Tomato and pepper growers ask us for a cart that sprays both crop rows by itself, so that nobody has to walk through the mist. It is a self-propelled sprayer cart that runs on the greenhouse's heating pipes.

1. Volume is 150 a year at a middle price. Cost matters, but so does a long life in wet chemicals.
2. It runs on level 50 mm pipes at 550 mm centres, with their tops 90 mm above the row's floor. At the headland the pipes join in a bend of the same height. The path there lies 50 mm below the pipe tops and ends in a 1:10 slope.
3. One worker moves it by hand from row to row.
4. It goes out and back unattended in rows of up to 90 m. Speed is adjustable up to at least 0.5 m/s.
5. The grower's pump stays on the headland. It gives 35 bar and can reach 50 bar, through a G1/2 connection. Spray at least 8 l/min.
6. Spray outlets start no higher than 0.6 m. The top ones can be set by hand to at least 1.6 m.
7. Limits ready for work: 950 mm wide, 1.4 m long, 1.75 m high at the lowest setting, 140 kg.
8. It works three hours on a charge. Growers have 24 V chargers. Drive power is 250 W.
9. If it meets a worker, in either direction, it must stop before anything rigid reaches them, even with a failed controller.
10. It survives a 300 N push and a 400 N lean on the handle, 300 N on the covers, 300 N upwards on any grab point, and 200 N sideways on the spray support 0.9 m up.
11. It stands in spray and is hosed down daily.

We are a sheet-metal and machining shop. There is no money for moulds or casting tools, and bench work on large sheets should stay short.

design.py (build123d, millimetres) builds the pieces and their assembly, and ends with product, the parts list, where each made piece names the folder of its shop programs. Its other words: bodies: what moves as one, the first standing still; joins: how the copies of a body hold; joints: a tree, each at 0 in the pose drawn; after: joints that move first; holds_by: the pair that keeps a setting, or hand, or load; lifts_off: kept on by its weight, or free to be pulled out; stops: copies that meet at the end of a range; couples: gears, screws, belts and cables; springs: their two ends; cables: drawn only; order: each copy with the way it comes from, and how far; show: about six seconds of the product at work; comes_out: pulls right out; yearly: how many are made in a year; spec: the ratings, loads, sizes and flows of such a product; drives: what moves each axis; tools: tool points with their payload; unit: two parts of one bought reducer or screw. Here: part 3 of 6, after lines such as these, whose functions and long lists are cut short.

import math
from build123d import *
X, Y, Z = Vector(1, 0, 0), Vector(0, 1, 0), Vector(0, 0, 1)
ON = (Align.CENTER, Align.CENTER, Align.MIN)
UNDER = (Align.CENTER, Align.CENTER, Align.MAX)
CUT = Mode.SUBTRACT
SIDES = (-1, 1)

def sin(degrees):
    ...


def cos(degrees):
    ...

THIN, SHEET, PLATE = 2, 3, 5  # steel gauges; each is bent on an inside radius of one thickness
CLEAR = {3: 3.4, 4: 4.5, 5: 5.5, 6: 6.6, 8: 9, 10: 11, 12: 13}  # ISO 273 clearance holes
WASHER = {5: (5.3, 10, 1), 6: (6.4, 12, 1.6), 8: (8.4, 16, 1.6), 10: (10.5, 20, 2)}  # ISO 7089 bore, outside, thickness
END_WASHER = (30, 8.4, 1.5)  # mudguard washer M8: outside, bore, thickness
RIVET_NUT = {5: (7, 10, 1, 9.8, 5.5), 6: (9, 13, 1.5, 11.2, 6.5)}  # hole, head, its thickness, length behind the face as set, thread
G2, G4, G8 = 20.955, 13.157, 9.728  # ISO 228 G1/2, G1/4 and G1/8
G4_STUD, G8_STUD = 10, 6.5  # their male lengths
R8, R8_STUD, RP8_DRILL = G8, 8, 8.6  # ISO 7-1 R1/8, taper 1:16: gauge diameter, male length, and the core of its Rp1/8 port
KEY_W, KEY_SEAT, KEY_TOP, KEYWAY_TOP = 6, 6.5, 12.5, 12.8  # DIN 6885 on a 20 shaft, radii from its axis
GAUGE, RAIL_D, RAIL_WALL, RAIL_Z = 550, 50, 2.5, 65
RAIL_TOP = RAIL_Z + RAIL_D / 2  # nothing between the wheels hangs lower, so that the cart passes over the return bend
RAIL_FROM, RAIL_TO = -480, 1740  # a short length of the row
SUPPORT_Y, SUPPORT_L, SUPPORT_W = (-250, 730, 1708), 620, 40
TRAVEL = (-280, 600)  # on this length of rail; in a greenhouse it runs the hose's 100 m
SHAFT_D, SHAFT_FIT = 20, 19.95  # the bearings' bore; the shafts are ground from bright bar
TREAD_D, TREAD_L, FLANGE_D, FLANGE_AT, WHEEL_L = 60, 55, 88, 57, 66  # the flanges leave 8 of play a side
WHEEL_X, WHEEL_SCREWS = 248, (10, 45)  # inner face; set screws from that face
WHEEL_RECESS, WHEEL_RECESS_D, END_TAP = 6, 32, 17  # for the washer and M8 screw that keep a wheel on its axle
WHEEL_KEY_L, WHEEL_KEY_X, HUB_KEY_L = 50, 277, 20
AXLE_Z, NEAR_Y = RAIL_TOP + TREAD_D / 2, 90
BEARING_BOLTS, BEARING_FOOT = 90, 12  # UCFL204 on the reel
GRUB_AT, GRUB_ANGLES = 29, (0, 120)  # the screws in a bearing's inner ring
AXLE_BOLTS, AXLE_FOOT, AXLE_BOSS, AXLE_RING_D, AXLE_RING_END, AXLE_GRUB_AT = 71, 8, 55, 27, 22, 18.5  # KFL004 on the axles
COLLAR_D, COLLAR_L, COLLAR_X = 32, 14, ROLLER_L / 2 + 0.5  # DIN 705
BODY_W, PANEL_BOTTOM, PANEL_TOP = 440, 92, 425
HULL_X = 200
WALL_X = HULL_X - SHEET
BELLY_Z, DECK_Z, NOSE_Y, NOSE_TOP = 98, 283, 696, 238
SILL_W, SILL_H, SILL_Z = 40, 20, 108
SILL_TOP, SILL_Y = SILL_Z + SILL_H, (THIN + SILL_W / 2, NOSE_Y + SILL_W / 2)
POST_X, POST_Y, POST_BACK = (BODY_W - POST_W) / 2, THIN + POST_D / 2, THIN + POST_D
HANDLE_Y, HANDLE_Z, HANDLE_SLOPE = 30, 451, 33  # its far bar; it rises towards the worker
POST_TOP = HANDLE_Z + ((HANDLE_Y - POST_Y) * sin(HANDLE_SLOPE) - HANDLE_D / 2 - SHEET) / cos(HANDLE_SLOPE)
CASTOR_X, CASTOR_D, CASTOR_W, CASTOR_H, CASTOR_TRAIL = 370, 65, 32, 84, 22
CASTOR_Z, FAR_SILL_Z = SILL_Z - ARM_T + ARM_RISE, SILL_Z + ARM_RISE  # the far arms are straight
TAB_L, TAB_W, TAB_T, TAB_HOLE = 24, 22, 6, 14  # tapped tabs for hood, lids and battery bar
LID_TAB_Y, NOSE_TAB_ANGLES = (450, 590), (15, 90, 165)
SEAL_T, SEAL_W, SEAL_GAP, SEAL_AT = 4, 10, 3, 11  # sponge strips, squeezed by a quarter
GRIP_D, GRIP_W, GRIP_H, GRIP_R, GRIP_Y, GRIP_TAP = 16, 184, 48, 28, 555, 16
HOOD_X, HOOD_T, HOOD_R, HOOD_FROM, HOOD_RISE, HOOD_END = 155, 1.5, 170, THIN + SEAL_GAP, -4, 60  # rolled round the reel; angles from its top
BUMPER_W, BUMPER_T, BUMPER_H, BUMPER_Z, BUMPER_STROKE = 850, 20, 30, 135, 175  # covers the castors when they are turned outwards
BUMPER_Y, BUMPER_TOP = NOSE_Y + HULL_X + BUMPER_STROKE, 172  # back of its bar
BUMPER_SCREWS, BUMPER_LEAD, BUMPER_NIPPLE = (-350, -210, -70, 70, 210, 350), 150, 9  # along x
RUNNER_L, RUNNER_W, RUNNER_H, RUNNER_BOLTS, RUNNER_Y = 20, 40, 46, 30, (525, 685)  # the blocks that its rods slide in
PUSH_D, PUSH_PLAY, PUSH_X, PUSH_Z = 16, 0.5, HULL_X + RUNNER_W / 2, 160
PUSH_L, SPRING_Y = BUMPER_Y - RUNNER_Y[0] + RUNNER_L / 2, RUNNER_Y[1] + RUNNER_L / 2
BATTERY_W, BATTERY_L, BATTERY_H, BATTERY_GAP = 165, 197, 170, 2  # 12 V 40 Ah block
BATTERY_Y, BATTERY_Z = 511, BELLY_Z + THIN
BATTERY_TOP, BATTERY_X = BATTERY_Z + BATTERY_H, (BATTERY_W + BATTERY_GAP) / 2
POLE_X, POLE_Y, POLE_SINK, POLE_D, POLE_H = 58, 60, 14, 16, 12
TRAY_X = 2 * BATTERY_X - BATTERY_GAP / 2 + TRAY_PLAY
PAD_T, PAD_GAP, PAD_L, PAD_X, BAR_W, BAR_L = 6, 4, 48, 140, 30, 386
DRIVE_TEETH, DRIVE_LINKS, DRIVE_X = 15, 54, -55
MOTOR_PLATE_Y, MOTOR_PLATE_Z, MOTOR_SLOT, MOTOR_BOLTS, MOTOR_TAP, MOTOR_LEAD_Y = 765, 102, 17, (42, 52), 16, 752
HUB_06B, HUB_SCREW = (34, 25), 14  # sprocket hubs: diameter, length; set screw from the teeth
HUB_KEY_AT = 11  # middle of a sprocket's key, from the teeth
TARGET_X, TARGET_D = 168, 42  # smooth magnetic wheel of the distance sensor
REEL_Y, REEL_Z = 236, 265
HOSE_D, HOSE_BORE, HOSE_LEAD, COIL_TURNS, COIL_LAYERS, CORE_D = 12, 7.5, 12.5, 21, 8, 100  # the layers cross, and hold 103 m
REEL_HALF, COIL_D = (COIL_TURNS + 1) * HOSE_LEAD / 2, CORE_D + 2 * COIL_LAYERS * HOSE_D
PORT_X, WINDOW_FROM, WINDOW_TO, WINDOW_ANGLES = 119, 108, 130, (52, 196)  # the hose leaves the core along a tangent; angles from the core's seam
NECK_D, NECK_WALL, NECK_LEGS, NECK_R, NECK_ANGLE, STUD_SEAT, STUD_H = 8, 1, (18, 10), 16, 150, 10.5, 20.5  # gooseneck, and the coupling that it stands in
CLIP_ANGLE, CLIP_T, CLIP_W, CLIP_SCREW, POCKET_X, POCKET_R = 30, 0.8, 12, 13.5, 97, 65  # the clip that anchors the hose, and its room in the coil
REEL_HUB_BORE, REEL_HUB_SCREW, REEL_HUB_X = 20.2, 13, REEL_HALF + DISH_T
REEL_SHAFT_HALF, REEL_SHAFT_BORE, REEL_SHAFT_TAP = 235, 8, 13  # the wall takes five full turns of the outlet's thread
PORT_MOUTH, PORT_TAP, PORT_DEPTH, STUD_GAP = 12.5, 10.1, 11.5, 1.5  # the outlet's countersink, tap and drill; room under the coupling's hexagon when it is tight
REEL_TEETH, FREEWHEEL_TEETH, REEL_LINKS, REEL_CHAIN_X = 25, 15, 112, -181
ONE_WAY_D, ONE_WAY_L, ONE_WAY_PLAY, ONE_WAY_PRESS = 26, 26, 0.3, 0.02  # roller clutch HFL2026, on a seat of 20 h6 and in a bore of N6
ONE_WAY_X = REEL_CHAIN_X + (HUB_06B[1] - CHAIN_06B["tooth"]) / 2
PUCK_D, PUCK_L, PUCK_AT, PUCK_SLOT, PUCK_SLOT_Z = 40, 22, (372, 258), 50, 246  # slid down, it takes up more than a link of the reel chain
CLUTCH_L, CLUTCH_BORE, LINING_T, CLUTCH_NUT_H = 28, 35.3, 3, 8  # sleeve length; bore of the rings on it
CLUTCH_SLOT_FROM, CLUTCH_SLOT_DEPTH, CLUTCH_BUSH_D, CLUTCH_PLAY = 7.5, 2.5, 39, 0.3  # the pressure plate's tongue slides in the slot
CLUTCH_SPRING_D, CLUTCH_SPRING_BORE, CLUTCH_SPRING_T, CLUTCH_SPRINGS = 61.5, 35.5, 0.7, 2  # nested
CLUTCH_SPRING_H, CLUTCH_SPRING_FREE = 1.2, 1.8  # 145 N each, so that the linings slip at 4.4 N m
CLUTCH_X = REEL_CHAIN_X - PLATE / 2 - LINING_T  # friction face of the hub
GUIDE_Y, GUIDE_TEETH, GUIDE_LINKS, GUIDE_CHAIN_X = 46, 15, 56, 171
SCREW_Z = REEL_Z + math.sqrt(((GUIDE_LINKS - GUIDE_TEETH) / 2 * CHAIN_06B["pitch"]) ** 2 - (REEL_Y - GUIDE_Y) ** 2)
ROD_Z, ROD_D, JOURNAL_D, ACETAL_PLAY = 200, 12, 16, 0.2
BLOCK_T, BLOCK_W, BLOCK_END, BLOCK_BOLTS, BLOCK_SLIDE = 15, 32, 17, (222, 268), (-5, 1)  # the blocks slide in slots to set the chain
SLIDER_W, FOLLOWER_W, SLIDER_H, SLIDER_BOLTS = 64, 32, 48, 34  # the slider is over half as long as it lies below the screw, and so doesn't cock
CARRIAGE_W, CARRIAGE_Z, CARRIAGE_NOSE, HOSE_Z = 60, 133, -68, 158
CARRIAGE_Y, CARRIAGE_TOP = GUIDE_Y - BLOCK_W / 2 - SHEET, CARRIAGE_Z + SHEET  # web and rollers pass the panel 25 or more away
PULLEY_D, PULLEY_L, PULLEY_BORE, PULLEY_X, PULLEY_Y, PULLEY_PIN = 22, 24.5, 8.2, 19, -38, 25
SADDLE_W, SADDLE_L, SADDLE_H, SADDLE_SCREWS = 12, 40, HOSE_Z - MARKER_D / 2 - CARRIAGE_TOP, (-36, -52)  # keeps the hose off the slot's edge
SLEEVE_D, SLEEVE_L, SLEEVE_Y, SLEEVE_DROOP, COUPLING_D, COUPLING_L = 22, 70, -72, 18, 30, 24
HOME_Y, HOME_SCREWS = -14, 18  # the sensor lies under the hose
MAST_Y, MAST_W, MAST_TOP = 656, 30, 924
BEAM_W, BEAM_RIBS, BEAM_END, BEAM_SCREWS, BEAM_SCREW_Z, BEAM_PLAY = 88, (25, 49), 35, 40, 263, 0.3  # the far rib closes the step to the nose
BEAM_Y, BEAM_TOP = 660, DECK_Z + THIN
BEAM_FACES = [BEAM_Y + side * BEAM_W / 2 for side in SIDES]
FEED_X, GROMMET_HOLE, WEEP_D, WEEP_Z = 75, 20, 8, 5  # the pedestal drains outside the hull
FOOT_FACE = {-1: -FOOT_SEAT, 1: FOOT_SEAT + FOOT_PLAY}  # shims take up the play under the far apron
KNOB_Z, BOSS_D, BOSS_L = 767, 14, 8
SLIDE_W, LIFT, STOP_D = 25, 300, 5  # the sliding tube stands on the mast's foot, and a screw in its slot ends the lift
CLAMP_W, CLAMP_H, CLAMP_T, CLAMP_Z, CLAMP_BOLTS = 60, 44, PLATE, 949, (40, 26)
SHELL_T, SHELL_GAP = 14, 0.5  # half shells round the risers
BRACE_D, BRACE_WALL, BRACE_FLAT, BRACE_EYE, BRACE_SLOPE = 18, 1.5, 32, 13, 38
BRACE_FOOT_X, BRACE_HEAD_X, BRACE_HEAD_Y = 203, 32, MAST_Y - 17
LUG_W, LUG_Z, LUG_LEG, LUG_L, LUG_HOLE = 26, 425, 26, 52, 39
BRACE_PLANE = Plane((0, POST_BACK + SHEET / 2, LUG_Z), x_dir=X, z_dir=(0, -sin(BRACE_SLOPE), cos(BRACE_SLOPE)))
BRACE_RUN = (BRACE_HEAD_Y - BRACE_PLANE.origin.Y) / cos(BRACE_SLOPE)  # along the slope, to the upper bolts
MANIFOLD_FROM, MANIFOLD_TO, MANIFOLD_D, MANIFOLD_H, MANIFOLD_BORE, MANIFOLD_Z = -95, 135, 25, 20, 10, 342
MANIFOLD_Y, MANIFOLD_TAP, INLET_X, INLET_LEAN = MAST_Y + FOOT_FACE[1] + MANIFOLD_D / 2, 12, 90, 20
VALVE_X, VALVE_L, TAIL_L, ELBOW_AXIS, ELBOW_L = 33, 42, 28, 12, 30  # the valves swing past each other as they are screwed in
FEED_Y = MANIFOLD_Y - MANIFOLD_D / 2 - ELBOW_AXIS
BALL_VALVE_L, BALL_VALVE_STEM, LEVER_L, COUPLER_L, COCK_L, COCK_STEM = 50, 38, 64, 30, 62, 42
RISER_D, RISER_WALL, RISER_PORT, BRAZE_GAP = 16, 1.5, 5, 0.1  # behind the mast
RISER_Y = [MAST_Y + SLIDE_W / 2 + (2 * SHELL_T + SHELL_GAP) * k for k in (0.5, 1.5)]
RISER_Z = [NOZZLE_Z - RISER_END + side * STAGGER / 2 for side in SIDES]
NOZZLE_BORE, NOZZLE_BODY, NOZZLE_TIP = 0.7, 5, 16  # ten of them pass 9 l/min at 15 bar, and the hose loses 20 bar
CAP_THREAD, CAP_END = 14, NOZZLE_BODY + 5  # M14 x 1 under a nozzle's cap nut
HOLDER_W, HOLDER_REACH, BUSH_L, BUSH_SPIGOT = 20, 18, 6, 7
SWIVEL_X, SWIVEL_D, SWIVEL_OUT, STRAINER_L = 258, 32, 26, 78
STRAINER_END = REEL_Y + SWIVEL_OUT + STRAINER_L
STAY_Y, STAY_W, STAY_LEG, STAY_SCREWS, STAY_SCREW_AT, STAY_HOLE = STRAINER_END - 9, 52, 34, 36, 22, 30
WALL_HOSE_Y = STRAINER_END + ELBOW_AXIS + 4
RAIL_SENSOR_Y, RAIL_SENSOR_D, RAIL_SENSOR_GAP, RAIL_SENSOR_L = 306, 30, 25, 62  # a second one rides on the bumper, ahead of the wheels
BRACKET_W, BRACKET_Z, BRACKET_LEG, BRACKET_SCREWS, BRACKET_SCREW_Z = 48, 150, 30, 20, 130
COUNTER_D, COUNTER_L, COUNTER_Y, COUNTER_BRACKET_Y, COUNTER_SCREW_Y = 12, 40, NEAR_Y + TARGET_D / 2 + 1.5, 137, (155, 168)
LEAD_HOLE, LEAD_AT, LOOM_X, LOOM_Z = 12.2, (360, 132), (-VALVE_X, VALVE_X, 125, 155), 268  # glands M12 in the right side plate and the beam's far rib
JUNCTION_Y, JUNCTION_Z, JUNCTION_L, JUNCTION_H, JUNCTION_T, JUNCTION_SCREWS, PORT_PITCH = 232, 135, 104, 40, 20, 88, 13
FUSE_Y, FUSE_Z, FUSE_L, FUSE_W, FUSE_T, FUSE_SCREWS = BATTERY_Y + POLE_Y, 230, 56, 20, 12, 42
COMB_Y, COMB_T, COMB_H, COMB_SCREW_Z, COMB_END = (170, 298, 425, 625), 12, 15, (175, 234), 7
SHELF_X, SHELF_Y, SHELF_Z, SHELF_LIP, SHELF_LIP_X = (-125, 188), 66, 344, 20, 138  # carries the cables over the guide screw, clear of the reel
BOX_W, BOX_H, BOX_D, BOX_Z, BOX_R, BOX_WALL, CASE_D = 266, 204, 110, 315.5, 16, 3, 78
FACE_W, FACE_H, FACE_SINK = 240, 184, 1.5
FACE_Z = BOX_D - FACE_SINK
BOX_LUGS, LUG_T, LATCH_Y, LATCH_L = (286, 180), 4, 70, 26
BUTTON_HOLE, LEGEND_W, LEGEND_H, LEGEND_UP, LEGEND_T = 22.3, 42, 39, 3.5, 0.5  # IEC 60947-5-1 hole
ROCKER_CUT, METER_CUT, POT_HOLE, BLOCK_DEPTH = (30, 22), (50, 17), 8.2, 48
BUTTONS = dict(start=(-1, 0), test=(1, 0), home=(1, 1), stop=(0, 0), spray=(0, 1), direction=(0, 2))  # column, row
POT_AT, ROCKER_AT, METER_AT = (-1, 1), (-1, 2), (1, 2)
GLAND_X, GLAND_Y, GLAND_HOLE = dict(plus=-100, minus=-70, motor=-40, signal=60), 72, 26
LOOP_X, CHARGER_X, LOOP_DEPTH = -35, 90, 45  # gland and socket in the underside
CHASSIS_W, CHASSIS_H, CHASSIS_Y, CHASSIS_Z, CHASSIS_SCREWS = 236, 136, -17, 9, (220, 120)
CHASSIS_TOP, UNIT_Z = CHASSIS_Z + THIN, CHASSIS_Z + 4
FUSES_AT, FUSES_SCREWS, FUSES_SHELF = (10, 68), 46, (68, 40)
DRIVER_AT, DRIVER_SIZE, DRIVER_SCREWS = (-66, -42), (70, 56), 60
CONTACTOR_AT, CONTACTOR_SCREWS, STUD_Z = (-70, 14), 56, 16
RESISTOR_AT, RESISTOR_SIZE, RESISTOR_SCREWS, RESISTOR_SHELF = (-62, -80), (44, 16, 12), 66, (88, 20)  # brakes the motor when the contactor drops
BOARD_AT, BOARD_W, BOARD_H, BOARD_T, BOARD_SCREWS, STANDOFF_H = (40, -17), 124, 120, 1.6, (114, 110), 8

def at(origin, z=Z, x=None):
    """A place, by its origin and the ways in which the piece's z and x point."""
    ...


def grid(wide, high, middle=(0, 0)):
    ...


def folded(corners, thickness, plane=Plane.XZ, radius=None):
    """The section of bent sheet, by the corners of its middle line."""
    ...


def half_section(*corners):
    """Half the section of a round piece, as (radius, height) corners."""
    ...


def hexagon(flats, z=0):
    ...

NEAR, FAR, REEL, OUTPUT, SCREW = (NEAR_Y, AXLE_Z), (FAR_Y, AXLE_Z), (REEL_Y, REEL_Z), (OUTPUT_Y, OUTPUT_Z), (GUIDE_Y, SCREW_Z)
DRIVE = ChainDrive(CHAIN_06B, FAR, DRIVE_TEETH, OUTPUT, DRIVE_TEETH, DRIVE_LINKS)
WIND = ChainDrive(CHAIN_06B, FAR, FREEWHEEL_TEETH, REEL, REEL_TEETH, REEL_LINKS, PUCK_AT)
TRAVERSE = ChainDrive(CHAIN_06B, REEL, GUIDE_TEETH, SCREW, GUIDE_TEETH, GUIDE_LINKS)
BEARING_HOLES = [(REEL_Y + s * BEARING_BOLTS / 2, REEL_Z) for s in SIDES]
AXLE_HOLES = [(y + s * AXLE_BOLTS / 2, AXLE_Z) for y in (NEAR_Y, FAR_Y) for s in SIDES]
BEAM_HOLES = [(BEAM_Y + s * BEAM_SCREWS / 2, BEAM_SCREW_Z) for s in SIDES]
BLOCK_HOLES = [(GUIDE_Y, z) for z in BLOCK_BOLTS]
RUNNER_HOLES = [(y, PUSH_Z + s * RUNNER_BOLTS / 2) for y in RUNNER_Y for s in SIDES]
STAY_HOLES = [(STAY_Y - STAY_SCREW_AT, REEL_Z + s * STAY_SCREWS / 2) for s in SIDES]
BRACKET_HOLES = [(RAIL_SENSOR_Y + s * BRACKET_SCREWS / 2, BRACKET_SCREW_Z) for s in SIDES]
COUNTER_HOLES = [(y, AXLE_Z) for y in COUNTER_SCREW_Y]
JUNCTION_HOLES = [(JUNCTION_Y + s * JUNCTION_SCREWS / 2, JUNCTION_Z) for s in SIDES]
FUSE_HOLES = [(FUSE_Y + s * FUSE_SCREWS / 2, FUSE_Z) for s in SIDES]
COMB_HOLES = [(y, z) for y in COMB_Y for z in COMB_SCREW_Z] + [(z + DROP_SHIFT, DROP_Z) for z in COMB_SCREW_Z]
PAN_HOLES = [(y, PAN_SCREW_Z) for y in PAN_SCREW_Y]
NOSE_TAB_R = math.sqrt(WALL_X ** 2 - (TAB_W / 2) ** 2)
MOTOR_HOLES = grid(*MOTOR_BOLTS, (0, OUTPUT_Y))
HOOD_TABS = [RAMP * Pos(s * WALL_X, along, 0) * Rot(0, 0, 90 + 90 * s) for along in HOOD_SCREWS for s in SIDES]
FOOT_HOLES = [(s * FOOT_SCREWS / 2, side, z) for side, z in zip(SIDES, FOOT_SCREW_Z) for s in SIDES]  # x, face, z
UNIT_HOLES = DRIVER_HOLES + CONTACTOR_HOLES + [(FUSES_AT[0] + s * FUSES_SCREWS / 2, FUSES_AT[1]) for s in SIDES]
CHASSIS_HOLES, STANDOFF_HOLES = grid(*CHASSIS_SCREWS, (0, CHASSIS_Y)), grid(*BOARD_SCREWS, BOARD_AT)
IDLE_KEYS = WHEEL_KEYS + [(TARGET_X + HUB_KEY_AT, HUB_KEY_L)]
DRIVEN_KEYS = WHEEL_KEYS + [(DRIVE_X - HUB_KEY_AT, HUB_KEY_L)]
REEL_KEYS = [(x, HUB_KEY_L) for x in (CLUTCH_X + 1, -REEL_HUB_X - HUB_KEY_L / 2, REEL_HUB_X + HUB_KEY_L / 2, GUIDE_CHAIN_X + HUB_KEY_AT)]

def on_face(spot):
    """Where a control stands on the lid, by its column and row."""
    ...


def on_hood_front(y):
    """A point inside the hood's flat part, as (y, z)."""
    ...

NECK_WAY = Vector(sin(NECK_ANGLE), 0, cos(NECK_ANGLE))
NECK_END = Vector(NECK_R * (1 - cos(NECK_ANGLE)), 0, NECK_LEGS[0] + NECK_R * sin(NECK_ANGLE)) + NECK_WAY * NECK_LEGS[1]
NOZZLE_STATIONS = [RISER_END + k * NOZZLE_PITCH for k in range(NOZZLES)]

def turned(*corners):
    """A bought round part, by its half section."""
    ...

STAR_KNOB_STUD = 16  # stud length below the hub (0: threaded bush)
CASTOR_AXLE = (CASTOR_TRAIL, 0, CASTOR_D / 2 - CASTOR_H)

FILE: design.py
def make_stud_coupling():
    """Its R1/8 taper binds in the port while the hexagon is still clear of the shaft."""
    with BuildPart() as coupling:
        extrude(hexagon(14), amount=5)
        extrude(hexagon(14, STUD_H), amount=-14)  # its nut, tight on the cutting ring
        Cylinder(6, STUD_H, align=ON)
        Cylinder(R8 / 2, R8_STUD, align=UNDER)
        Hole(NECK_D / 2 - NECK_WALL)
        with Locations((0, 0, STUD_H)):
            Hole(NECK_D / 2, STUD_H - STUD_SEAT)
    return coupling.part


SOLDER_TAIL_L = 24


def make_solder_tail():
    """z = 0 is the floor of its socket."""
    socket = (NECK_D + BRAZE_GAP) / 2
    return turned((socket, -8), (5.5, -8), (5.5, 2), (FERRULE_D / 2, 3), (FERRULE_D / 2, SOLDER_TAIL_L), (3, SOLDER_TAIL_L), (3, 0), (socket, 0))


def make_hose_sleeve():
    bore, outer = HOSE_D / 2 + 0.2, SLEEVE_D / 2
    return turned((bore, 0), (outer - 1, 0), (outer, 1), (outer, SLEEVE_L), (bore, SLEEVE_L))


def make_hose_coupling():
    """A ferrule round the sleeve's end, and a G1/2 union nut."""
    ferrule = SLEEVE_D / 2
    with BuildPart() as coupling:
        revolve(half_section((4, 0), (4, 12), (G2 / 2, 12), (G2 / 2, COUPLING_L), (12.5, COUPLING_L), (12.5, 8), (ferrule + 1, 6), (ferrule + 1, -5), (ferrule, -5), (ferrule, 0)), Axis.Z)
        with BuildSketch(Plane.XY.offset(9)):
            RegularPolygon(COUPLING_D / 2 + 0.5, 6)
            Circle(12, mode=CUT)
        extrude(amount=COUPLING_L - 11)
    return coupling.part


FERRULE_D, ELBOW_W = 16, 16  # the ferrule is screwed over the hose once the fitting is in; the barbs under it are left undrawn

def make_hose_tail():
    with BuildPart() as tail:
        revolve(half_section((0, -G4_STUD), (G4 / 2, -G4_STUD), (G4 / 2, 0), (5, 0), (5, 8), (FERRULE_D / 2, 9), (FERRULE_D / 2, TAIL_L), (0, TAIL_L)), Axis.Z)
        extrude(hexagon(17), amount=6)
        Hole(6 / 2)
    return tail.part


def hose_elbow(thread, length):
    """The thread points to -z and the hose leaves along +x."""
    with BuildPart() as elbow:
        Box(ELBOW_W, ELBOW_W, ELBOW_AXIS + 7, align=ON)
        Cylinder(thread / 2, length, align=UNDER)
        with Locations(at((ELBOW_L, 0, ELBOW_AXIS), X)):
            Cylinder(5, ELBOW_L, align=UNDER)
            Cylinder(FERRULE_D / 2, 19, align=UNDER)
            Hole(6 / 2, ELBOW_L)
        with Locations((0, 0, ELBOW_AXIS + 4)):
            Cylinder(6.5 / 2, 2 * ELBOW_L, align=UNDER, mode=CUT)
    return elbow.part


def screw_plug(thread, flats):
    with BuildPart() as plug:
        extrude(hexagon(flats), amount=5)
        Cylinder(thread / 2, 8, align=UNDER)
    return plug.part


def make_nozzle_body():
    """Stays in its holder; the strainer and the drip stop in it are left undrawn."""
    with BuildPart() as body:
        extrude(hexagon(17), amount=NOZZLE_BODY)
        Cylinder(G8 / 2, G8_STUD, align=UNDER)
        Cylinder(CAP_THREAD / 2, CAP_END, align=ON)
        Hole(5 / 2)
    return body.part


def make_nozzle():
    """The tip, and the cap nut that holds it at any angle and comes off for cleaning."""
    with BuildPart() as nozzle:
        extrude(hexagon(17, NOZZLE_BODY + 0.5), amount=7)
        with Locations((0, 0, NOZZLE_TIP)):
            Cone(5, 3.5, 4, align=UNDER)
        Cylinder(CAP_THREAD / 2, CAP_END, align=ON, mode=CUT)
        Hole(NOZZLE_BORE / 2)
        Cylinder(5 / 2, NOZZLE_TIP - 4, align=ON, mode=CUT)
        with Locations((0, 0, NOZZLE_TIP)):
            Box(10, NOZZLE_BORE, 2.4, mode=CUT)  # the slit that makes the fan
    return nozzle.part


SWIVEL_AT = SWIVEL_X - REEL_SHAFT_HALF  # the outlet, from the shaft's end


def make_swivel_spigot():
    with BuildPart() as spigot:
        extrude(hexagon(19), amount=6)
        Cylinder(G4 / 2, G4_STUD, align=UNDER)
        Cylinder(7, SWIVEL_AT - 5, align=ON)
        Hole(7 / 2)
    return spigot.part


def make_swivel_body():
    with BuildPart() as body:
        with Locations((0, 0, 6.2)):
            Cylinder(SWIVEL_D / 2, SWIVEL_AT + 6, align=ON)
        with Locations(at((0, 0, SWIVEL_AT), X)):
            Cylinder(10, SWIVEL_OUT, align=ON)
            Cylinder(4, SWIVEL_OUT, align=ON, mode=CUT)
        with Locations(at((SWIVEL_OUT, 0, SWIVEL_AT), X)):
            Hole(G4 / 2, 11)
        Cylinder(7.03, SWIVEL_AT + 4, align=ON, mode=CUT)
    return body.part


GAUGE_AT, GAUGE_PORT = 26, 16  # along the strainer; above its axis


def make_strainer():
    with BuildPart() as strainer:
        extrude(hexagon(22), amount=STRAINER_L - 14)
        with Locations((0, 0, STRAINER_L)):
            Cylinder(24.4 / 2, 14, align=UNDER)  # the stay's grommet grips here
        Cylinder(G4 / 2, G4_STUD, align=UNDER)
        with Locations(at((0, 0, 48), -X)):  # bowl with the screen
            Cylinder(11, 40, align=ON)
        with Locations(at((0, 0, GAUGE_AT), X)):
            Cylinder(9, GAUGE_PORT, align=ON)
            Cylinder(G8 / 2, GAUGE_PORT, align=ON, mode=CUT)
        Hole(8 / 2)
        with Locations((0, 0, STRAINER_L)):
            Hole(G4 / 2, 11)
    return strainer.part


def make_pressure_gauge():
    with BuildPart() as gauge:
        Box(12, 12, 12, align=ON)
        Cylinder(G8 / 2, 8, align=UNDER)
        with Locations(at((0, 0, 30), X)):
            Cylinder(20, 22)
        with Locations(at((11, 0, 30), X)):
            Hole(17.5, 1.5)
    return gauge.part


COIL_AT, COIL_END = 22, 50  # a solenoid's axis along the valve; its end from the valve's axis


def make_solenoid_valve():
    """The seat and plunger are left undrawn."""
    with BuildPart() as valve:
        Box(24, 24, VALVE_L, align=ON)
        Cylinder(G4 / 2, G4_STUD, align=UNDER)
        with Locations(at((0, 0, COIL_AT), X)):
            Cylinder(5, 14, align=ON)
        Hole(6 / 2)
        with Locations((0, 0, VALVE_L)):
            Hole(G4 / 2, 11)
    return valve.part


def make_solenoid_coil():
    with BuildPart() as coil:
        with Locations(at((14, 0, COIL_AT), X)):
            Cylinder(14, COIL_END - 14, align=ON)
    return coil.part


PLUG_D, PLUG_L, STEM_D = 12, 16, 7


def cock_body(length, stem):
    """A hand valve along z, whose plug stands on x at stem."""
    with BuildPart() as body:
        Cylinder(7.5, length, align=ON)
        extrude(hexagon(17), amount=8)
        Cylinder(G4 / 2, G4_STUD, align=UNDER)
        with Locations(at((0, 0, stem), X)):
            Cylinder(9.5, 22)
        Hole(7 / 2)
        with Locations(at((0, 0, stem), X)):
            Cylinder(PLUG_D / 2 + 0.03, PLUG_L + 0.06, mode=CUT)
            Cylinder(STEM_D / 2 + 0.03, length, align=ON, mode=CUT)
    return body.part


def make_ball_valve():
    """Ends in a self-sealing coupler for a hand lance, which is drawn open."""
    with BuildPart() as valve:
        add(cock_body(BALL_VALVE_L, BALL_VALVE_STEM))
        with Locations((0, 0, BALL_VALVE_L)):
            Cylinder(9, COUPLER_L, align=ON)
            Cylinder(7 / 2, COUPLER_L, align=ON, mode=CUT)
    return valve.part


def make_valve_lever():
    """Turns about z; drawn open, with its grip along x."""
    with BuildPart() as lever:
        Cylinder(PLUG_D / 2, PLUG_L)
        Cylinder(STEM_D / 2, 21, align=ON)
        extrude(folded([(-8, 17), (12, 17), (24, 27), (LEVER_L + 10, 27)], SHEET), amount=8, both=True)
        with Locations(at((8, 0, 0), X)):
            Hole(7 / 2, 16)
    return lever.part


def make_cock_key():
    """Turns about z; drawn shut, with its bore across the pipe."""
    with BuildPart() as key:
        Cylinder(PLUG_D / 2, PLUG_L)
        Cylinder(STEM_D / 2, 20, align=ON)
        with Locations((0, 0, 20)):
            Box(18, 5, 12, align=ON)
        with Locations(at((0, 8, 0), Y)):
            Hole(7 / 2, 16)
    return key.part


# ---------------------------------------------------------------- bought: electrics
def make_battery():
    with BuildPart() as battery:
        Box(BATTERY_W, BATTERY_L, BATTERY_H, align=ON)
        fillet(battery.edges().filter_by(Axis.Z), 5)
        with Locations((0, POLE_Y - 18, BATTERY_H)):
            Box(BATTERY_W, BATTERY_L, POLE_SINK, align=(Align.CENTER, Align.MIN, Align.MAX), mode=CUT)
        with Locations(*[(s * POLE_X, POLE_Y, BATTERY_H - POLE_SINK) for s in SIDES]):
            Cylinder(POLE_D / 2, POLE_H, align=ON)  # poles with their bolts, lugs and insulating boots
        with Locations((0, -6, BATTERY_H)):  # a carrying handle bridges a pocket in the cover
            Box(62, 88, 28, align=UNDER, mode=CUT)
            Box(18, 88, 7, align=UNDER)
    return battery.part


def make_safety_edge():
    """Its back is y = 0."""
    with BuildPart() as edge:
        Box(BUMPER_W, BUMPER_T, BUMPER_H, align=(Align.CENTER, Align.MIN, Align.CENTER))
        fillet(edge.edges().filter_by(Axis.X).group_by(Axis.Y)[-1], 10)
        with Locations(at((BUMPER_LEAD, 0, 0), -Y)):
            Cylinder(BUMPER_NIPPLE / 2, 8, align=ON)
        with Locations(*[at((x, 0, 0), -Y) for x in BUMPER_SCREWS]):
            Hole(5 / 2, 10)
    return edge.part


def sponge_strip(length):
    """It sticks with z = 0."""
    with BuildPart() as strip:
        Box(length, SEAL_W, SEAL_T, align=ON)
    return strip.part


def proximity_sensor(d, length):
    """The sensing face is z = 0."""
    return turned((0, 0), (d / 2 - 0.6, 0), (d / 2, 0.6), (d / 2, length - 5), (3.5, length - 5), (3.5, length), (0, length))


def screwed_block(size, spacing, screw):
    """A potted unit that stands on z = 0, with two screw holes along x."""
    with BuildPart() as block:
        Box(*size, align=ON)
        fillet(block.edges().filter_by(Axis.Z), 2)
        with GridLocations(spacing, 0, 2, 1):
            Hole(CLEAR[screw] / 2)
    return block.part


HOME_SIZE = (26, 14, 11)
PORTS = [(k - 3) * PORT_PITCH for k in range(7)]


def make_junction_box():
    with BuildPart() as box:
        add(screwed_block((JUNCTION_L, JUNCTION_H, JUNCTION_T), JUNCTION_SCREWS, 5))
        with Locations(*[at((x, -JUNCTION_H / 2, JUNCTION_T / 2), -Y) for x in PORTS]):
            Cylinder(5.5, 6, align=ON)
    return box.part


def make_box_case():
    """Its supplier cuts the holes in case and lid to order."""
    wide, high = BOX_W - 2 * BOX_WALL, BOX_H - 2 * BOX_WALL
    with BuildPart() as case:
        with BuildSketch():
            RectangleRounded(wide, high, BOX_R - BOX_WALL)
        extrude(amount=CASE_D)
        with BuildSketch():  # fixing lugs
            with GridLocations(0, BOX_LUGS[1], 1, 2):
                SlotCenterToCenter(BOX_LUGS[0], 18)
            with Locations(*grid(*BOX_LUGS)):
                Circle(CLEAR[6] / 2, mode=CUT)
        extrude(amount=LUG_T)
        with Locations(*[(x, y, CASE_D - 14) for x, y in grid(wide, 2 * LATCH_Y)]):
            Box(2 * BOX_WALL - 0.4, LATCH_L, 4, align=ON)  # ribs that the lid's latches hook behind
        with BuildSketch(Plane.XY.offset(BOX_WALL)):
            RectangleRounded(wide - 2 * BOX_WALL, high - 2 * BOX_WALL, BOX_R - 2 * BOX_WALL)
        extrude(amount=CASE_D, mode=CUT)
        with Locations(*CHASSIS_HOLES):
            Cylinder(5, CHASSIS_Z, align=ON)
        with Locations(*[(x, y, CHASSIS_Z) for x, y in CHASSIS_HOLES]):
            Hole(4 / 2, 7.5)
        with Locations(*[(x, GLAND_Y) for x in GLAND_X.values()]):
            Hole(16.2 / 2)
        with Locations(*[at((x, -high / 2, LOOP_DEPTH), -Y) for x in (LOOP_X, CHARGER_X)]):
            Hole(16.2 / 2, 2 * BOX_WALL)
    return case.part


def make_box_lid():
    with BuildPart() as lid:
        with BuildSketch(Plane.XY.offset(CASE_D - 5)):
            RectangleRounded(BOX_W, BOX_H, BOX_R)
        extrude(amount=BOX_D - CASE_D + 5)
        fillet(lid.edges().group_by(Axis.Z)[-1], 5)
        with BuildSketch(Plane.XY.offset(CASE_D)):  # the rim of the case meets the lid's gasket here, which is left undrawn
            RectangleRounded(BOX_W - 2 * BOX_WALL + 0.4, BOX_H - 2 * BOX_WALL + 0.4, BOX_R - BOX_WALL)
        extrude(amount=-5, mode=CUT)
        with BuildSketch(Plane.XY.offset(CASE_D)):
            RectangleRounded(BOX_W - 4 * BOX_WALL, BOX_H - 4 * BOX_WALL, BOX_R - 2 * BOX_WALL)
        extrude(amount=FACE_Z - BOX_WALL - CASE_D, mode=CUT)
        with BuildSketch(Plane.XY.offset(FACE_Z)):
            RectangleRounded(FACE_W, FACE_H, 4)
        extrude(amount=FACE_SINK, mode=CUT)
        edge, hook = BOX_W / 2, CASE_D - 14
        for x, y in grid(2, 2 * LATCH_Y):  # latches
            with BuildSketch(Plane.XZ.offset(-y)):
                with BuildLine():
                    Polyline(*[(x * u, v) for u, v in ((edge - 1, 98), (edge + 4, 96), (edge + 4, 84), (edge + 2, 80), (edge + 2, hook - 5), (edge + 0.5, hook - 5),
                                                       (edge - 0.9, hook - 1), (edge - 0.9, hook), (edge, hook), (edge, 80), (edge - 1, 80))], close=True)
                make_face()
            extrude(amount=LATCH_L / 2, both=True)
        with BuildSketch(Plane.XY.offset(FACE_Z)):
            with Locations(*map(on_face, BUTTONS.values())):
                Circle(BUTTON_HOLE / 2)
            with Locations(on_face(POT_AT)):
                Circle(POT_HOLE / 2)
            with Locations(on_face(ROCKER_AT)):
                Rectangle(*ROCKER_CUT)
            with Locations(on_face(METER_AT)):
                Rectangle(*METER_CUT)
        extrude(amount=-BOX_WALL, mode=CUT)
    return lid.part


def make_operator_barrel():
    return turned((0, -15), (11, -15), (11, 0), (15, 0), (15, 7), (13.5, 9), (12, 9), (12, 2), (0, 2))


def make_button_cap():
    return turned((0, 2), (11.9, 2), (11.9, 9.2), (13.5, 9.2), (13.5, 13), (11.5, 15), (0, 15.5))


def make_stop_head():
    with BuildPart() as head:
        with Locations((0, 0, 14)):
            Cylinder(20, 14, align=ON)
        fillet(head.edges().sort_by(Axis.Z)[-1], 8)
        with Locations((0, 0, 2)):
            Cylinder(11.9, 12, align=ON)
    return head.part


def make_selector_handle():
    with BuildPart() as handle:
        with Locations((0, 0, 2)):
            Cylinder(11.9, 10, align=ON)
        with BuildSketch(Plane.XY.offset(12)):
            with Locations((5, 0)):
                SlotOverall(34, 9)
        extrude(amount=12, taper=3)
    return handle.part


TERMINAL_PITCH = 11


def make_contact_block():
    """Fixing ring and contacts; z = 0 is the back of the panel."""
    with BuildPart() as block:
        Cylinder(14, 12, align=UNDER)
        with Locations((0, 0, -12)):
            Box(40, 28, BLOCK_DEPTH - BOX_WALL - 12, align=UNDER)
        Hole(11, 12)
        with Locations(*[(k * TERMINAL_PITCH, 0, BOX_WALL - BLOCK_DEPTH) for k in (-1, 0, 1)]):
            Cylinder(3, 1, mode=CUT)
    return block.part


POT_DEPTH, SNAP_IN_DEPTH = 15, 24


def make_potentiometer():
    return turned((0, -POT_DEPTH), (12, -POT_DEPTH), (12, -BOX_WALL), (4, -BOX_WALL), (4, 5), (3, 5), (3, 16), (0, 16))


def make_speed_knob():
    with BuildPart() as knob:
        revolve(half_section((8, 1), (13.5, 1), (13.5, 4), (10.5, 6), (9.5, 19), (0, 19), (0, 16), (3, 16), (3, 5.5), (8, 5.5)), Axis.Z)
        with Locations((8, 0, 5)):
            Box(8, 4, 14, align=(Align.MIN, Align.CENTER, Align.MIN))  # pointer
    return knob.part


def snap_in(cut, corner, window):
    """A bezel in front of the panel, a body behind it, and a barb at each end."""
    with BuildPart() as body:
        with BuildSketch():
            RectangleRounded(cut[0] + 7, cut[1] + 5, corner)
        extrude(amount=3)
        Box(cut[0] - 0.2, cut[1] - 0.2, SNAP_IN_DEPTH, align=UNDER)
        for s in SIDES:
            with BuildSketch(Plane.XZ):
                with BuildLine():
                    Polyline((s * (cut[0] / 2 - 1), -BOX_WALL), (s * (cut[0] / 2 + 0.5), -BOX_WALL), (s * (cut[0] / 2 - 1), -BOX_WALL - 9), close=True)
                make_face()
            extrude(amount=4, both=True)
        with Locations((0, 0, 3)):
            Box(*window, 2, align=UNDER, mode=CUT)
        with Locations((0, 0, 1)):
            Box(window[0] + 2 * WINDOW_LIP, window[1], WINDOW_LIP, align=ON, mode=CUT)
    return body.part


ROCKER_WINDOW, METER_WINDOW, WINDOW_LIP = (24, 17), (32, 8), 1  # the lips lie behind the bezel


def window_insert(window, high, low):
    with BuildPart() as insert:
        with BuildSketch(Plane.YZ):
            with BuildLine():
                Polyline((-window[1] / 2, 1), (window[1] / 2, 1), (window[1] / 2, low), (-window[1] / 2, high), close=True)
            make_face()
        extrude(amount=window[0] / 2, both=True)
        with Locations((0, 0, 1)):
            Box(window[0] + 2 * WINDOW_LIP, window[1], WINDOW_LIP, align=ON)
    return insert.part


def make_gland():
    with BuildPart() as gland:
        revolve(half_section((0, -8), (8, -8), (8, 0), (7.6, 0), (7.6, 5.5), (10.6, 5.5), (10.6, 19), (7.6, 25), (0, 25)), Axis.Z)
        extrude(hexagon(19), amount=3.5)
        Hole(10 / 2)  # its seal closes on cables of 4.5 to 10
    return gland.part


def make_lead_gland():
    with BuildPart() as gland:
        revolve(half_section((0, -8), (6, -8), (6, 5.5), (8.4, 5.5), (8.4, 16), (6, 22), (0, 22)), Axis.Z)
        extrude(hexagon(15), amount=3.5)
        Hole(6.5 / 2)  # its seal closes on cables of 3 to 6.5
    return gland.part


def make_charge_socket():
    return turned((0, -14), (8, -14), (8, 0), (9.5, 0), (9.5, 2), (8, 2), (8, 8), (6, 8), (6, 1), (0, 1))


DRIVER_STUDS = dict(plus=(-27, 20), minus=(-9, 20), motor=(20, 20), signal=(24, -20))


def make_motor_driver():
    with BuildPart() as driver:
        add(screwed_block((*DRIVER_SIZE, 4), DRIVER_SCREWS, 4))
        with GridLocations(6, 0, 8, 1):
            Box(2, 26, 26, align=ON)  # heat sink
        with Locations(*DRIVER_STUDS.values()):
            Box(14, 12, STUD_Z, align=ON)
    return driver.part


CONTACTOR_STUDS = dict(battery=(-12, 16), load=(12, 16), coil=(0, -16), motor=(14, -16), resistor=(-14, -16))


def make_contactor():
    """One bridge joins the battery and load studs while the coil is live, and the motor and resistor studs while it is dead."""
    with BuildPart() as contactor:
        add(screwed_block((CONTACTOR_SCREWS + 12, 20, 4), CONTACTOR_SCREWS, 4))
        Box(40, 20, 28, align=ON)
        with Locations(*CONTACTOR_STUDS.values()):
            Box(12, 14, STUD_Z, align=ON)
    return contactor.part


RESISTOR_STUDS = dict(contactor=(-16, 0), motor=(16, 0))


def make_braking_resistor():
    """Two studs locate it, flat on the mounting plate, which takes its heat."""
    with BuildPart() as resistor:
        add(screwed_block((RESISTOR_SCREWS + 10, RESISTOR_SIZE[1], 4), RESISTOR_SCREWS, 4))
        Box(*RESISTOR_SIZE, align=ON)
        with Locations(*RESISTOR_STUDS.values()):
            Box(8, 8, UNIT_Z + STUD_Z - CHASSIS_TOP, align=ON)
    return resistor.part


FUSE_STUDS = dict(feed=(-13, -16), control=(1, -16), charge=(13, -16))


def make_fuse_block():
    with BuildPart() as block:
        add(screwed_block((FUSES_SCREWS + 10, 20, 4), FUSES_SCREWS, 4))
        Box(34, 20, 24, align=ON)  # cover over the two blades
        with Locations(*FUSE_STUDS.values()):
            Box(10, 14, STUD_Z, align=ON)
    return block.part


# ---------------------------------------------------------------- where the copies stand
def on_shaft(x, axis, way=1, angle=90):
    """On a cross shaft at axis = (y, z); the piece's z points along way * x and its own x at angle from +y."""
    return at((x, *axis), X * way, (0, cos(angle), sin(angle)))


def across(x, holes, way):
    return [at((x, *hole), X * way, Y) for hole in holes]


def both_sides(x, holes, way=1):
    return across(-x, holes, -way) + across(x, holes, way)


def raised(places, height):
    return [place * Pos(0, 0, height) for place in places]


def beneath(places, depth):
    """The other end of a bolt, where its nut stands."""
    return [place * at((0, 0, -depth), -Z, X) for place in places]


def radial(place, z, radius, angle=0):
    return place * at((radius * cos(angle), radius * sin(angle), z), (cos(angle), sin(angle), 0), Z)


def keys_in(shaft, seats, length):
    return [radial(shaft, x, KEY_SEAT) for x, long in seats if long == length]


def in_box(spots, z):
    return [BOX * Pos(x, y, z) for x, y in spots]


def brace_place(side):
    foot, head = (Vector(side * x, y, SHEET / 2 + BRACE_WALL) for x, y in ((BRACE_FOOT_X, LUG_HOLE), (BRACE_HEAD_X, BRACE_RUN)))
    way = (head - foot).normalized()
    return Location(BRACE_PLANE) * at(foot - way * BRACE_EYE, way, Z)


BOX, HANDLE_UP = at((0, 0, BOX_Z), -Y, X), (0, sin(HANDLE_SLOPE), cos(HANDLE_SLOPE))
IDLE_AXLE, DRIVEN_AXLE, REEL_SHAFT, ROD = on_shaft(0, NEAR), on_shaft(0, FAR), on_shaft(0, REEL), (GUIDE_Y, ROD_Z)
MOTOR_SHAFT, GUIDE_SCREW = on_shaft(0, OUTPUT, -1, DRIVE.end_angle), on_shaft(0, SCREW, 1, TRAVERSE.end_angle)
RAIL_WHEELS, DRIVE_WHEELS = ([on_shaft(s * WHEEL_X, axis, s) for s in SIDES] for axis in (NEAR, FAR))
HOUSINGS, RINGS = [on_shaft(s * HULL_X, REEL, s, 90 - 90 * s) for s in SIDES], [on_shaft(s * HULL_X, REEL, s) for s in SIDES]
AXLE_HOUSINGS = [on_shaft(s * HULL_X, axis, s, 0) for axis in (NEAR, FAR) for s in SIDES]
AXLE_RINGS = [on_shaft(s * HULL_X, axis, s) for axis in (NEAR, FAR) for s in SIDES]
ROLLER_COLLARS, REEL_HUBS = [on_shaft(s * COLLAR_X, NEAR, s) for s in SIDES], [on_shaft(s * REEL_HUB_X, REEL, s) for s in SIDES]
ONE_WAY_COLLARS = [on_shaft(ONE_WAY_X + ONE_WAY_L / 2 + ONE_WAY_PLAY + COLLAR_L, FAR, -1), on_shaft(ONE_WAY_X - ONE_WAY_L / 2 - ONE_WAY_PLAY, FAR, -1)]
DRIVE_SPROCKETS = [on_shaft(DRIVE_X, FAR, -1), on_shaft(DRIVE_X, OUTPUT, -1, DRIVE.end_angle)]
GUIDE_SPROCKETS = [on_shaft(GUIDE_CHAIN_X, REEL), on_shaft(GUIDE_CHAIN_X, SCREW, -1, TRAVERSE.end_angle)]
COUNTER_WHEEL, FREEWHEEL, CLUTCH = on_shaft(TARGET_X, NEAR), on_shaft(REEL_CHAIN_X, FAR), on_shaft(CLUTCH_X, REEL)
PUCK = at((-WALL_X, *PUCK_AT), X, Y)
CLUTCH_STACK = 2 * LINING_T + 2 * PLATE
CASTORS = [at((s * CASTOR_X, y, CASTOR_Z), Z, -Y) for y in SILL_Y for s in SIDES]
PULLEYS = [Pos(s * PULLEY_X, PULLEY_Y, CARRIAGE_TOP) for s in SIDES]
SLEEVE = at((0, SLEEVE_Y, HOSE_Z), (0, -cos(SLEEVE_DROOP), -sin(SLEEVE_DROOP)), X)
KNOB = across(-SLIDE_W / 2 - STAR_KNOB_STUD, [(MAST_Y, KNOB_Z)], -1)
HOME_SENSOR = Pos(0, HOME_Y, CARRIAGE_TOP)
RISERS = [at((0, y, z), Z, X * side) for y, z, side in zip(RISER_Y, RISER_Z, SIDES)]
RISER_ELBOWS = [at((0, y, z - BUSH_L), -Z, Y) for y, z in zip(RISER_Y, RISER_Z)]
NOZZLE_SEATS = [radial(riser, z, HOLDER_REACH) for riser in RISERS for z in NOZZLE_STATIONS]
STUD, STAY_ELBOW = at((PORT_X, REEL_Y, REEL_Z - SHAFT_D / 2 - STUD_GAP), -Z, -Y), at((SWIVEL_X, STRAINER_END, REEL_Z), Y, -X)
GOOSENECK = STUD * Pos(0, 0, STUD_SEAT)
SOLDER_TAIL, CLIP = GOOSENECK * at(NECK_END, NECK_WAY, Y), radial(REEL_SHAFT, PORT_X, CORE_D / 2, CLIP_ANGLE) * Rot(0, 0, 180)
CLIP_BOSS = CLIP * at((CLIP_SCREW, 0, math.sqrt((CORE_D / 2 - THIN) ** 2 - (BOSS_D / 2) ** 2) - CORE_D / 2), -Z, X)
INLET_ELBOW = at((INLET_X, MANIFOLD_Y - MANIFOLD_D / 2, MANIFOLD_Z), -Y, (-sin(INLET_LEAN), 0, -cos(INLET_LEAN)))
VALVES = [at((s * VALVE_X, MANIFOLD_Y + MANIFOLD_D / 2, MANIFOLD_Z), Y, -Z) for s in SIDES]
LEVER_AT, COCK_AT = (MANIFOLD_TO + BALL_VALVE_STEM, MANIFOLD_Y, MANIFOLD_Z), (MANIFOLD_FROM - COCK_STEM, MANIFOLD_Y, MANIFOLD_Z)
BRACKETS = [Pos(HULL_X, RAIL_SENSOR_Y, BRACKET_Z), at((GAUGE / 2, BUMPER_Y, BRACKET_Z), Z, -Y)]
SENSOR_SEATS = [bracket * Pos(GAUGE / 2 - HULL_X, 0, 0) for bracket in BRACKETS]
RAIL_SENSORS = raised(SENSOR_SEATS, RAIL_TOP + RAIL_SENSOR_GAP - BRACKET_Z)
LOOM_GLANDS = [at((x, BEAM_FACES[1], LOOM_Z), Y, X) for x in LOOM_X]
LEAD_GLANDS = across(HULL_X, [LEAD_AT], 1) + LOOM_GLANDS
COUNTER = at((TARGET_X, COUNTER_Y, AXLE_Z), Y, X)
JUNCTION, FUSE = at((WALL_X, JUNCTION_Y, JUNCTION_Z), -X, Y), at((WALL_X, FUSE_Y, FUSE_Z), -X, Y)
BAR_Z, SENSOR_NUT_H, GLAND_NUT_H = BATTERY_TOP + PAD_GAP, {12: 6, 30: 5}, 4
LID_TABS = [at((s * WALL_X, y, DECK_Z), Z, -X * s) for y in LID_TAB_Y for s in SIDES]
BAR_TABS = [at((s * WALL_X, BATTERY_Y, BAR_Z), Z, -X * s) for s in SIDES]
NOSE_TABS = [at((NOSE_TAB_R * cos(a), NOSE_Y + NOSE_TAB_R * sin(a), NOSE_TOP), Z, (-cos(a), -sin(a), 0)) for a in NOSE_TAB_ANGLES]
BACK_GLANDS = {name: BOX * at((x, GLAND_Y, 0), -Z, X) for name, x in GLAND_X.items()}
LOOP_GLAND, CHARGER = (BOX * at((x, BOX_WALL - BOX_H / 2, LOOP_DEPTH), -Y, X) for x in (LOOP_X, CHARGER_X))
OPERATORS = {name: BOX * Pos(*on_face(spot), FACE_Z + LEGEND_T) for name, spot in BUTTONS.items()}
POT, ROCKER, METER = in_box(map(on_face, (POT_AT, ROCKER_AT, METER_AT)), FACE_Z)
BOARD_Z = CHASSIS_Z + STANDOFF_H

# Fasteners, by what they hold. Outside the box, each screw and set screw without a lock nut gets medium threadlocker.
BEARING_BOLT_SEATS, AXLE_BOLT_SEATS = both_sides(WALL_X, BEARING_HOLES, -1), both_sides(WALL_X, AXLE_HOLES, -1)
BEARING_WASHERS, AXLE_WASHERS = beneath(BEARING_BOLT_SEATS, SHEET + BEARING_FOOT), beneath(AXLE_BOLT_SEATS, SHEET + AXLE_FOOT)
AXLE_NUTS = raised(AXLE_WASHERS, WASHER[8][2])
GRUB_SCREWS = [radial(ring_place, GRUB_AT, SHAFT_FIT / 2 + 6, a) for ring_place in RINGS for a in GRUB_ANGLES]
ROLLER_SCREWS, ONE_WAY_SCREWS = ([radial(collar, COLLAR_L / 2, SHAFT_FIT / 2 + 6) for collar in collars] for collars in (ROLLER_COLLARS, ONE_WAY_COLLARS))
DRIVE_HUB_SCREWS, GUIDE_HUB_SCREWS = ([radial(hub, HUB_SCREW, KEY_TOP + 6) for hub in hubs] for hubs in (DRIVE_SPROCKETS, GUIDE_SPROCKETS))
WHEEL_WASHERS = raised(RAIL_WHEELS + DRIVE_WHEELS, WHEEL_L - WHEEL_RECESS)
TAIL_WASHERS = [at((s * PUSH_X, BUMPER_Y - PUSH_L, PUSH_Z), -Y, X) for s in SIDES]
WHEEL_END_SCREWS, TAIL_SCREWS = raised(WHEEL_WASHERS, END_WASHER[2]), raised(TAIL_WASHERS, END_WASHER[2])
PUSH_SCREWS = [at((s * PUSH_X, BUMPER_Y + PLATE, PUSH_Z), Y, X) for s in SIDES]

RUNNER_BOLT_SEATS = both_sides(WALL_X, RUNNER_HOLES, -1)
RUNNER_WASHERS = beneath(RUNNER_BOLT_SEATS, SHEET + RUNNER_W)
RUNNER_NUTS, PUCK_WASHERS = raised(RUNNER_WASHERS, WASHER[6][2]), raised([PUCK], PUCK_L) + beneath([PUCK], SHEET)
PUCK_BOLT, PUCK_NUT = raised(PUCK_WASHERS, WASHER[8][2])
HUB_KEYS = [*keys_in(IDLE_AXLE, IDLE_KEYS, HUB_KEY_L), *keys_in(DRIVEN_AXLE, DRIVEN_KEYS, HUB_KEY_L), *keys_in(REEL_SHAFT, REEL_KEYS, HUB_KEY_L),
            radial(MOTOR_SHAFT, HUB_KEY_AT - DRIVE_X, KEY_SEAT), radial(GUIDE_SCREW, GUIDE_CHAIN_X - HUB_KEY_AT, KEY_SEAT)]
MOTOR_WASHERS = [at((x, y, MOTOR_PLATE_Z), -Z, X) for x, y in MOTOR_HOLES]
GRIP_WASHERS = [at((s * GRIP_W / 2, GRIP_Y, DECK_Z), -Z, X) for s in SIDES]
BRACE_BOLTS = [Location(BRACE_PLANE) * Pos(s * x, y, SHEET / 2 + 2 * BRACE_WALL) for x, y in ((BRACE_FOOT_X, LUG_HOLE), (BRACE_HEAD_X, BRACE_RUN)) for s in SIDES]
BLOCK_WASHERS, SLOT_WASHERS = both_sides(WALL_X - BLOCK_T, BLOCK_HOLES, -1), both_sides(HULL_X, BLOCK_HOLES)
BRACE_NUTS = beneath(BRACE_BOLTS, SHEET + 2 * BRACE_WALL)
BLOCK_NUTS, BEAM_BOLTS = raised(SLOT_WASHERS, WASHER[6][2]), both_sides(HULL_X, BEAM_HOLES)
BEAM_NUTS, FOOT_BOLTS = beneath(BEAM_BOLTS, 2 * SHEET + BEAM_PLAY), [at((x, MAST_Y + FOOT_FACE[side], z), Y * side, X) for x, side, z in FOOT_HOLES]
CLAMP_BOLT_SEATS = [at((x, MAST_Y - SLIDE_W / 2 - CLAMP_T, CLAMP_Z + z), -Y, X) for x, z in grid(*CLAMP_BOLTS)]
CLAMP_STACK = SLIDE_W + 2 * (2 * SHELL_T + SHELL_GAP)
CLAMP_NUTS, BOX_WASHERS = beneath(CLAMP_BOLT_SEATS, CLAMP_STACK + 2 * CLAMP_T), in_box(grid(*BOX_LUGS), LUG_T)
BOX_BOLTS, BOX_NUTS, PULLEY_NUTS = raised(BOX_WASHERS, WASHER[6][2]), beneath(BOX_WASHERS, LUG_T + THIN), beneath(PULLEYS, SHEET)
LID_SCREWS, BAR_SCREWS = [tab * Pos(TAB_HOLE, 0, THIN) for tab in LID_TABS + NOSE_TABS + HOOD_TABS], [tab * Pos(TAB_HOLE, 0, PLATE) for tab in BAR_TABS]
STOP_SCREW = [at((MAST_W / 2 + BOSS_L, MAST_Y, KNOB_Z), X, Z)]
SLIDER_SCREWS, FOLLOWER_SCREWS = ([at((0, CARRIAGE_Y, z + s * SLIDER_BOLTS / 2), -Y, X) for s in SIDES] for z in (ROD_Z, SCREW_Z))
SLIDER_WASHERS = beneath(SLIDER_SCREWS, SHEET + BLOCK_W)
SLIDER_NUTS, PAN_SCREWS = raised(SLIDER_WASHERS, WASHER[5][2]), both_sides(HULL_X + RIVET_NUT[5][2] + THIN, PAN_HOLES)
STAY_SCREW_SEATS, STAY_NUTS = across(HULL_X + THIN, STAY_HOLES, 1), across(WALL_X, STAY_HOLES, -1)
BRACKET_SCREW_SEATS = across(HULL_X + SHEET, BRACKET_HOLES, 1) + across(WALL_X - SHEET, COUNTER_HOLES, -1)
BRACKET_NUTS, MOUNT_NUTS = beneath(BRACKET_SCREW_SEATS, 2 * SHEET), across(HULL_X, JUNCTION_HOLES + FUSE_HOLES + COMB_HOLES, 1)
EDGE_SCREWS, SADDLE_SCREW_SEATS = [at((x, BUMPER_Y, BUMPER_Z), -Y, X) for x in BUMPER_SCREWS], [at((0, y, CARRIAGE_Z), -Z, X) for y in SADDLE_SCREWS]
CLIP_SCREW_SEAT = [CLIP * Pos(CLIP_SCREW, 0, 2 * CLIP_T)]
COMB_SCREWS, FUSE_SCREW_SEATS = across(WALL_X - COMB_H, COMB_HOLES, -1), across(WALL_X - FUSE_T, FUSE_HOLES, -1)
CHASSIS_SCREW_SEATS, UNIT_SCREWS = in_box(CHASSIS_HOLES, CHASSIS_TOP), in_box(UNIT_HOLES, UNIT_Z + 4)

PLACES = {
    "Rail": [at((s * GAUGE / 2, RAIL_FROM, RAIL_Z), Y, X) for s in SIDES],
    "Rail support": [Pos(0, y, 0) for y in SUPPORT_Y],
    "Return bend": [Pos(0, RAIL_FROM, RAIL_Z)],
    "Landing": [Pos()],
    "End post": [Pos(0, BUMPER_Y + PLATE + BUMPER_T + TRAVEL[1], 6)],
    "Near panel": [at((0, THIN, 0), -Y, X)],
    "Sill": [at((0, y, z + SILL_H / 2), X, Y) for y, z in zip(SILL_Y, (SILL_Z, FAR_SILL_Z))],
    "Post": [Pos(s * POST_X, POST_Y, SILL_TOP) for s in SIDES],
    "Post cap": [at((s * POST_X, POST_Y, POST_TOP), HANDLE_UP, X) for s in SIDES],
    "Handle": [at((0, HANDLE_Y, HANDLE_Z), HANDLE_UP, X)],
    "Left side": [at((-HULL_X, 0, 0), X, Y)],
    "Right side": [at((WALL_X, 0, 0), X, Y)],
    "Nose": [Pos(0, NOSE_Y, 0)],
    "Motor plate": [Pos(0, NOSE_Y, MOTOR_PLATE_Z)],
    "Battery tray": [Pos(0, BATTERY_Y, BELLY_Z)],
    "Battery stop": [at((s * TRAY_X, BATTERY_Y, BATTERY_Z), X * s, Y * s) for s in SIDES],
    "Tab": LID_TABS + BAR_TABS + NOSE_TABS + HOOD_TABS,
    "Cable shelf": [Pos(0, 0, SHELF_Z)],
    "Castor arm": [at((0, SILL_Y[0], SILL_Z), Z, X * s) for s in SIDES],
    "Far castor arm": [at((0, SILL_Y[1], FAR_SILL_Z), Z, X * s) for s in SIDES],
    "Brace lug": [Location(BRACE_PLANE) * Pos(s * BRACE_FOOT_X, 0, 0) for s in SIDES],
    "Sill plug": [at((s * BODY_W / 2, y, z + SILL_H / 2), X * s, Y) for y, z in zip(SILL_Y, (SILL_Z, FAR_SILL_Z)) for s in SIDES],
    "Battery lid": [Pos(0, 0, DECK_Z)],
    "Grip": [Pos(0, GRIP_Y, DECK_Z + THIN)],
    "Nose lid": [Pos(0, NOSE_Y, NOSE_TOP)],
    "Lid seal": [at((0, BEAM_FACES[0], BEAM_TOP - SEAL_AT - THIN), -Y, X), at((0, BEAM_FACES[1], NOSE_TOP + SEAL_AT), Y, X)],
    "Hood seal": [at((0, THIN, on_hood_front(HOOD_FROM).Y + HOOD_T / 2), Y, X)],
    "Hood": [Pos()],
    "Left cheek": [Pos()],
    "Right cheek": [Pos()],
    "Belly pan": [Pos()],
    "Battery": [Pos(s * BATTERY_X, BATTERY_Y, BATTERY_Z) for s in SIDES],
    "Battery bar": [Pos(0, BATTERY_Y, BAR_Z)],
    "Battery pad": [Pos(s * PAD_X, BATTERY_Y, BAR_Z) for s in SIDES],
    "Castor head": CASTORS,
    "Castor fork": CASTORS,
    "Castor wheel": [castor * at(CASTOR_AXLE, Y, X) for castor in CASTORS],
    "Idle axle": [IDLE_AXLE],
    "Driven axle": [DRIVEN_AXLE],
    "Rail wheel": RAIL_WHEELS,
    "Drive wheel": DRIVE_WHEELS,
    "Tyre": DRIVE_WHEELS,
    "Wheel spacer": raised(AXLE_RINGS, AXLE_RING_END),
    "Hose roller": [IDLE_AXLE],
    "Collar": ROLLER_COLLARS + ONE_WAY_COLLARS,
    "Bearing housing": HOUSINGS,
    "Bearing ring": RINGS,
    "Axle housing": AXLE_HOUSINGS,
    "Axle ring": AXLE_RINGS,
    "Gearmotor": [on_shaft(0, OUTPUT, -1)],
    "Gearmotor shaft": [MOTOR_SHAFT],
    "Drive sprocket": DRIVE_SPROCKETS,
    "Counter wheel": [COUNTER_WHEEL],
    "Freewheel": [FREEWHEEL],
    "Roller clutch": [on_shaft(ONE_WAY_X, FAR)],
    "Guide sprocket": GUIDE_SPROCKETS,
    "Drive chain": across(DRIVE_X, [(0, 0)], 1),
    "Reel chain": across(REEL_CHAIN_X, [(0, 0)], 1),
    "Guide chain": across(GUIDE_CHAIN_X, [(0, 0)], 1),
    "Chain tensioner": [PUCK],
    "Reel shaft": [REEL_SHAFT],
    "Reel core": [REEL_SHAFT],
    "Reel flange": [on_shaft(s * REEL_HALF, REEL, s) for s in SIDES],
    "Reel hub": REEL_HUBS,
    "Clip boss": [CLIP_BOSS],
    "Hose clip": [CLIP],
    "Stud coupling": [STUD],
    "Gooseneck": [GOOSENECK],
    "Solder tail": [SOLDER_TAIL],
    "Hose coil": [REEL_SHAFT],
    "Clutch hub": [CLUTCH],
    "Clutch lining": [CLUTCH, CLUTCH * Pos(0, 0, LINING_T + PLATE)],
    "Clutch bush": raised([CLUTCH], LINING_T + CLUTCH_PLAY),
    "Reel sprocket": [on_shaft(REEL_CHAIN_X, REEL, 1, WIND.end_angle)],
    "Pressure plate": raised([CLUTCH], CLUTCH_STACK - PLATE),
    "Disc spring": [CLUTCH * Pos(0, 0, CLUTCH_STACK + k * CLUTCH_SPRING_T) for k in range(CLUTCH_SPRINGS)],
    "Clutch nut": raised([CLUTCH], CLUTCH_STACK + CLUTCH_SPRING_H + (CLUTCH_SPRINGS - 1) * CLUTCH_SPRING_T),
    "Shaft plug": [on_shaft(-REEL_SHAFT_HALF, REEL, -1)],
    "Swivel spigot": [on_shaft(REEL_SHAFT_HALF, REEL)],
    "Swivel body": [on_shaft(REEL_SHAFT_HALF, REEL, 1, 0)],
    "Strainer": [at((SWIVEL_X, REEL_Y + SWIVEL_OUT, REEL_Z), Y, Z)],
    "Pressure gauge": [Pos(SWIVEL_X, REEL_Y + SWIVEL_OUT + GAUGE_AT, REEL_Z + GAUGE_PORT)],
    "Swivel stay": [Pos(HULL_X, STAY_Y, REEL_Z)],
    "Feed elbow": [STAY_ELBOW, INLET_ELBOW],
    "Small elbow": RISER_ELBOWS,
    "Stay grommet": [at((SWIVEL_X, STAY_Y + THIN, REEL_Z), Y, X)],
    "Grommet": [at((HULL_X, WALL_HOSE_Y, REEL_Z), X, Y), Pos(FEED_X, FEED_Y, BEAM_TOP)],
    "Lead gland": LEAD_GLANDS,
    "Lead gland nut": beneath(LEAD_GLANDS, SHEET),
    "Guide block": [on_shaft(s * WALL_X, ROD, s) for s in SIDES],
    "Guide rod": [on_shaft(0, ROD)],
    "Reversing screw": [GUIDE_SCREW],
    "Follower": [on_shaft(0, SCREW, -1)],
    "Guide slider": [on_shaft(0, ROD, -1)],
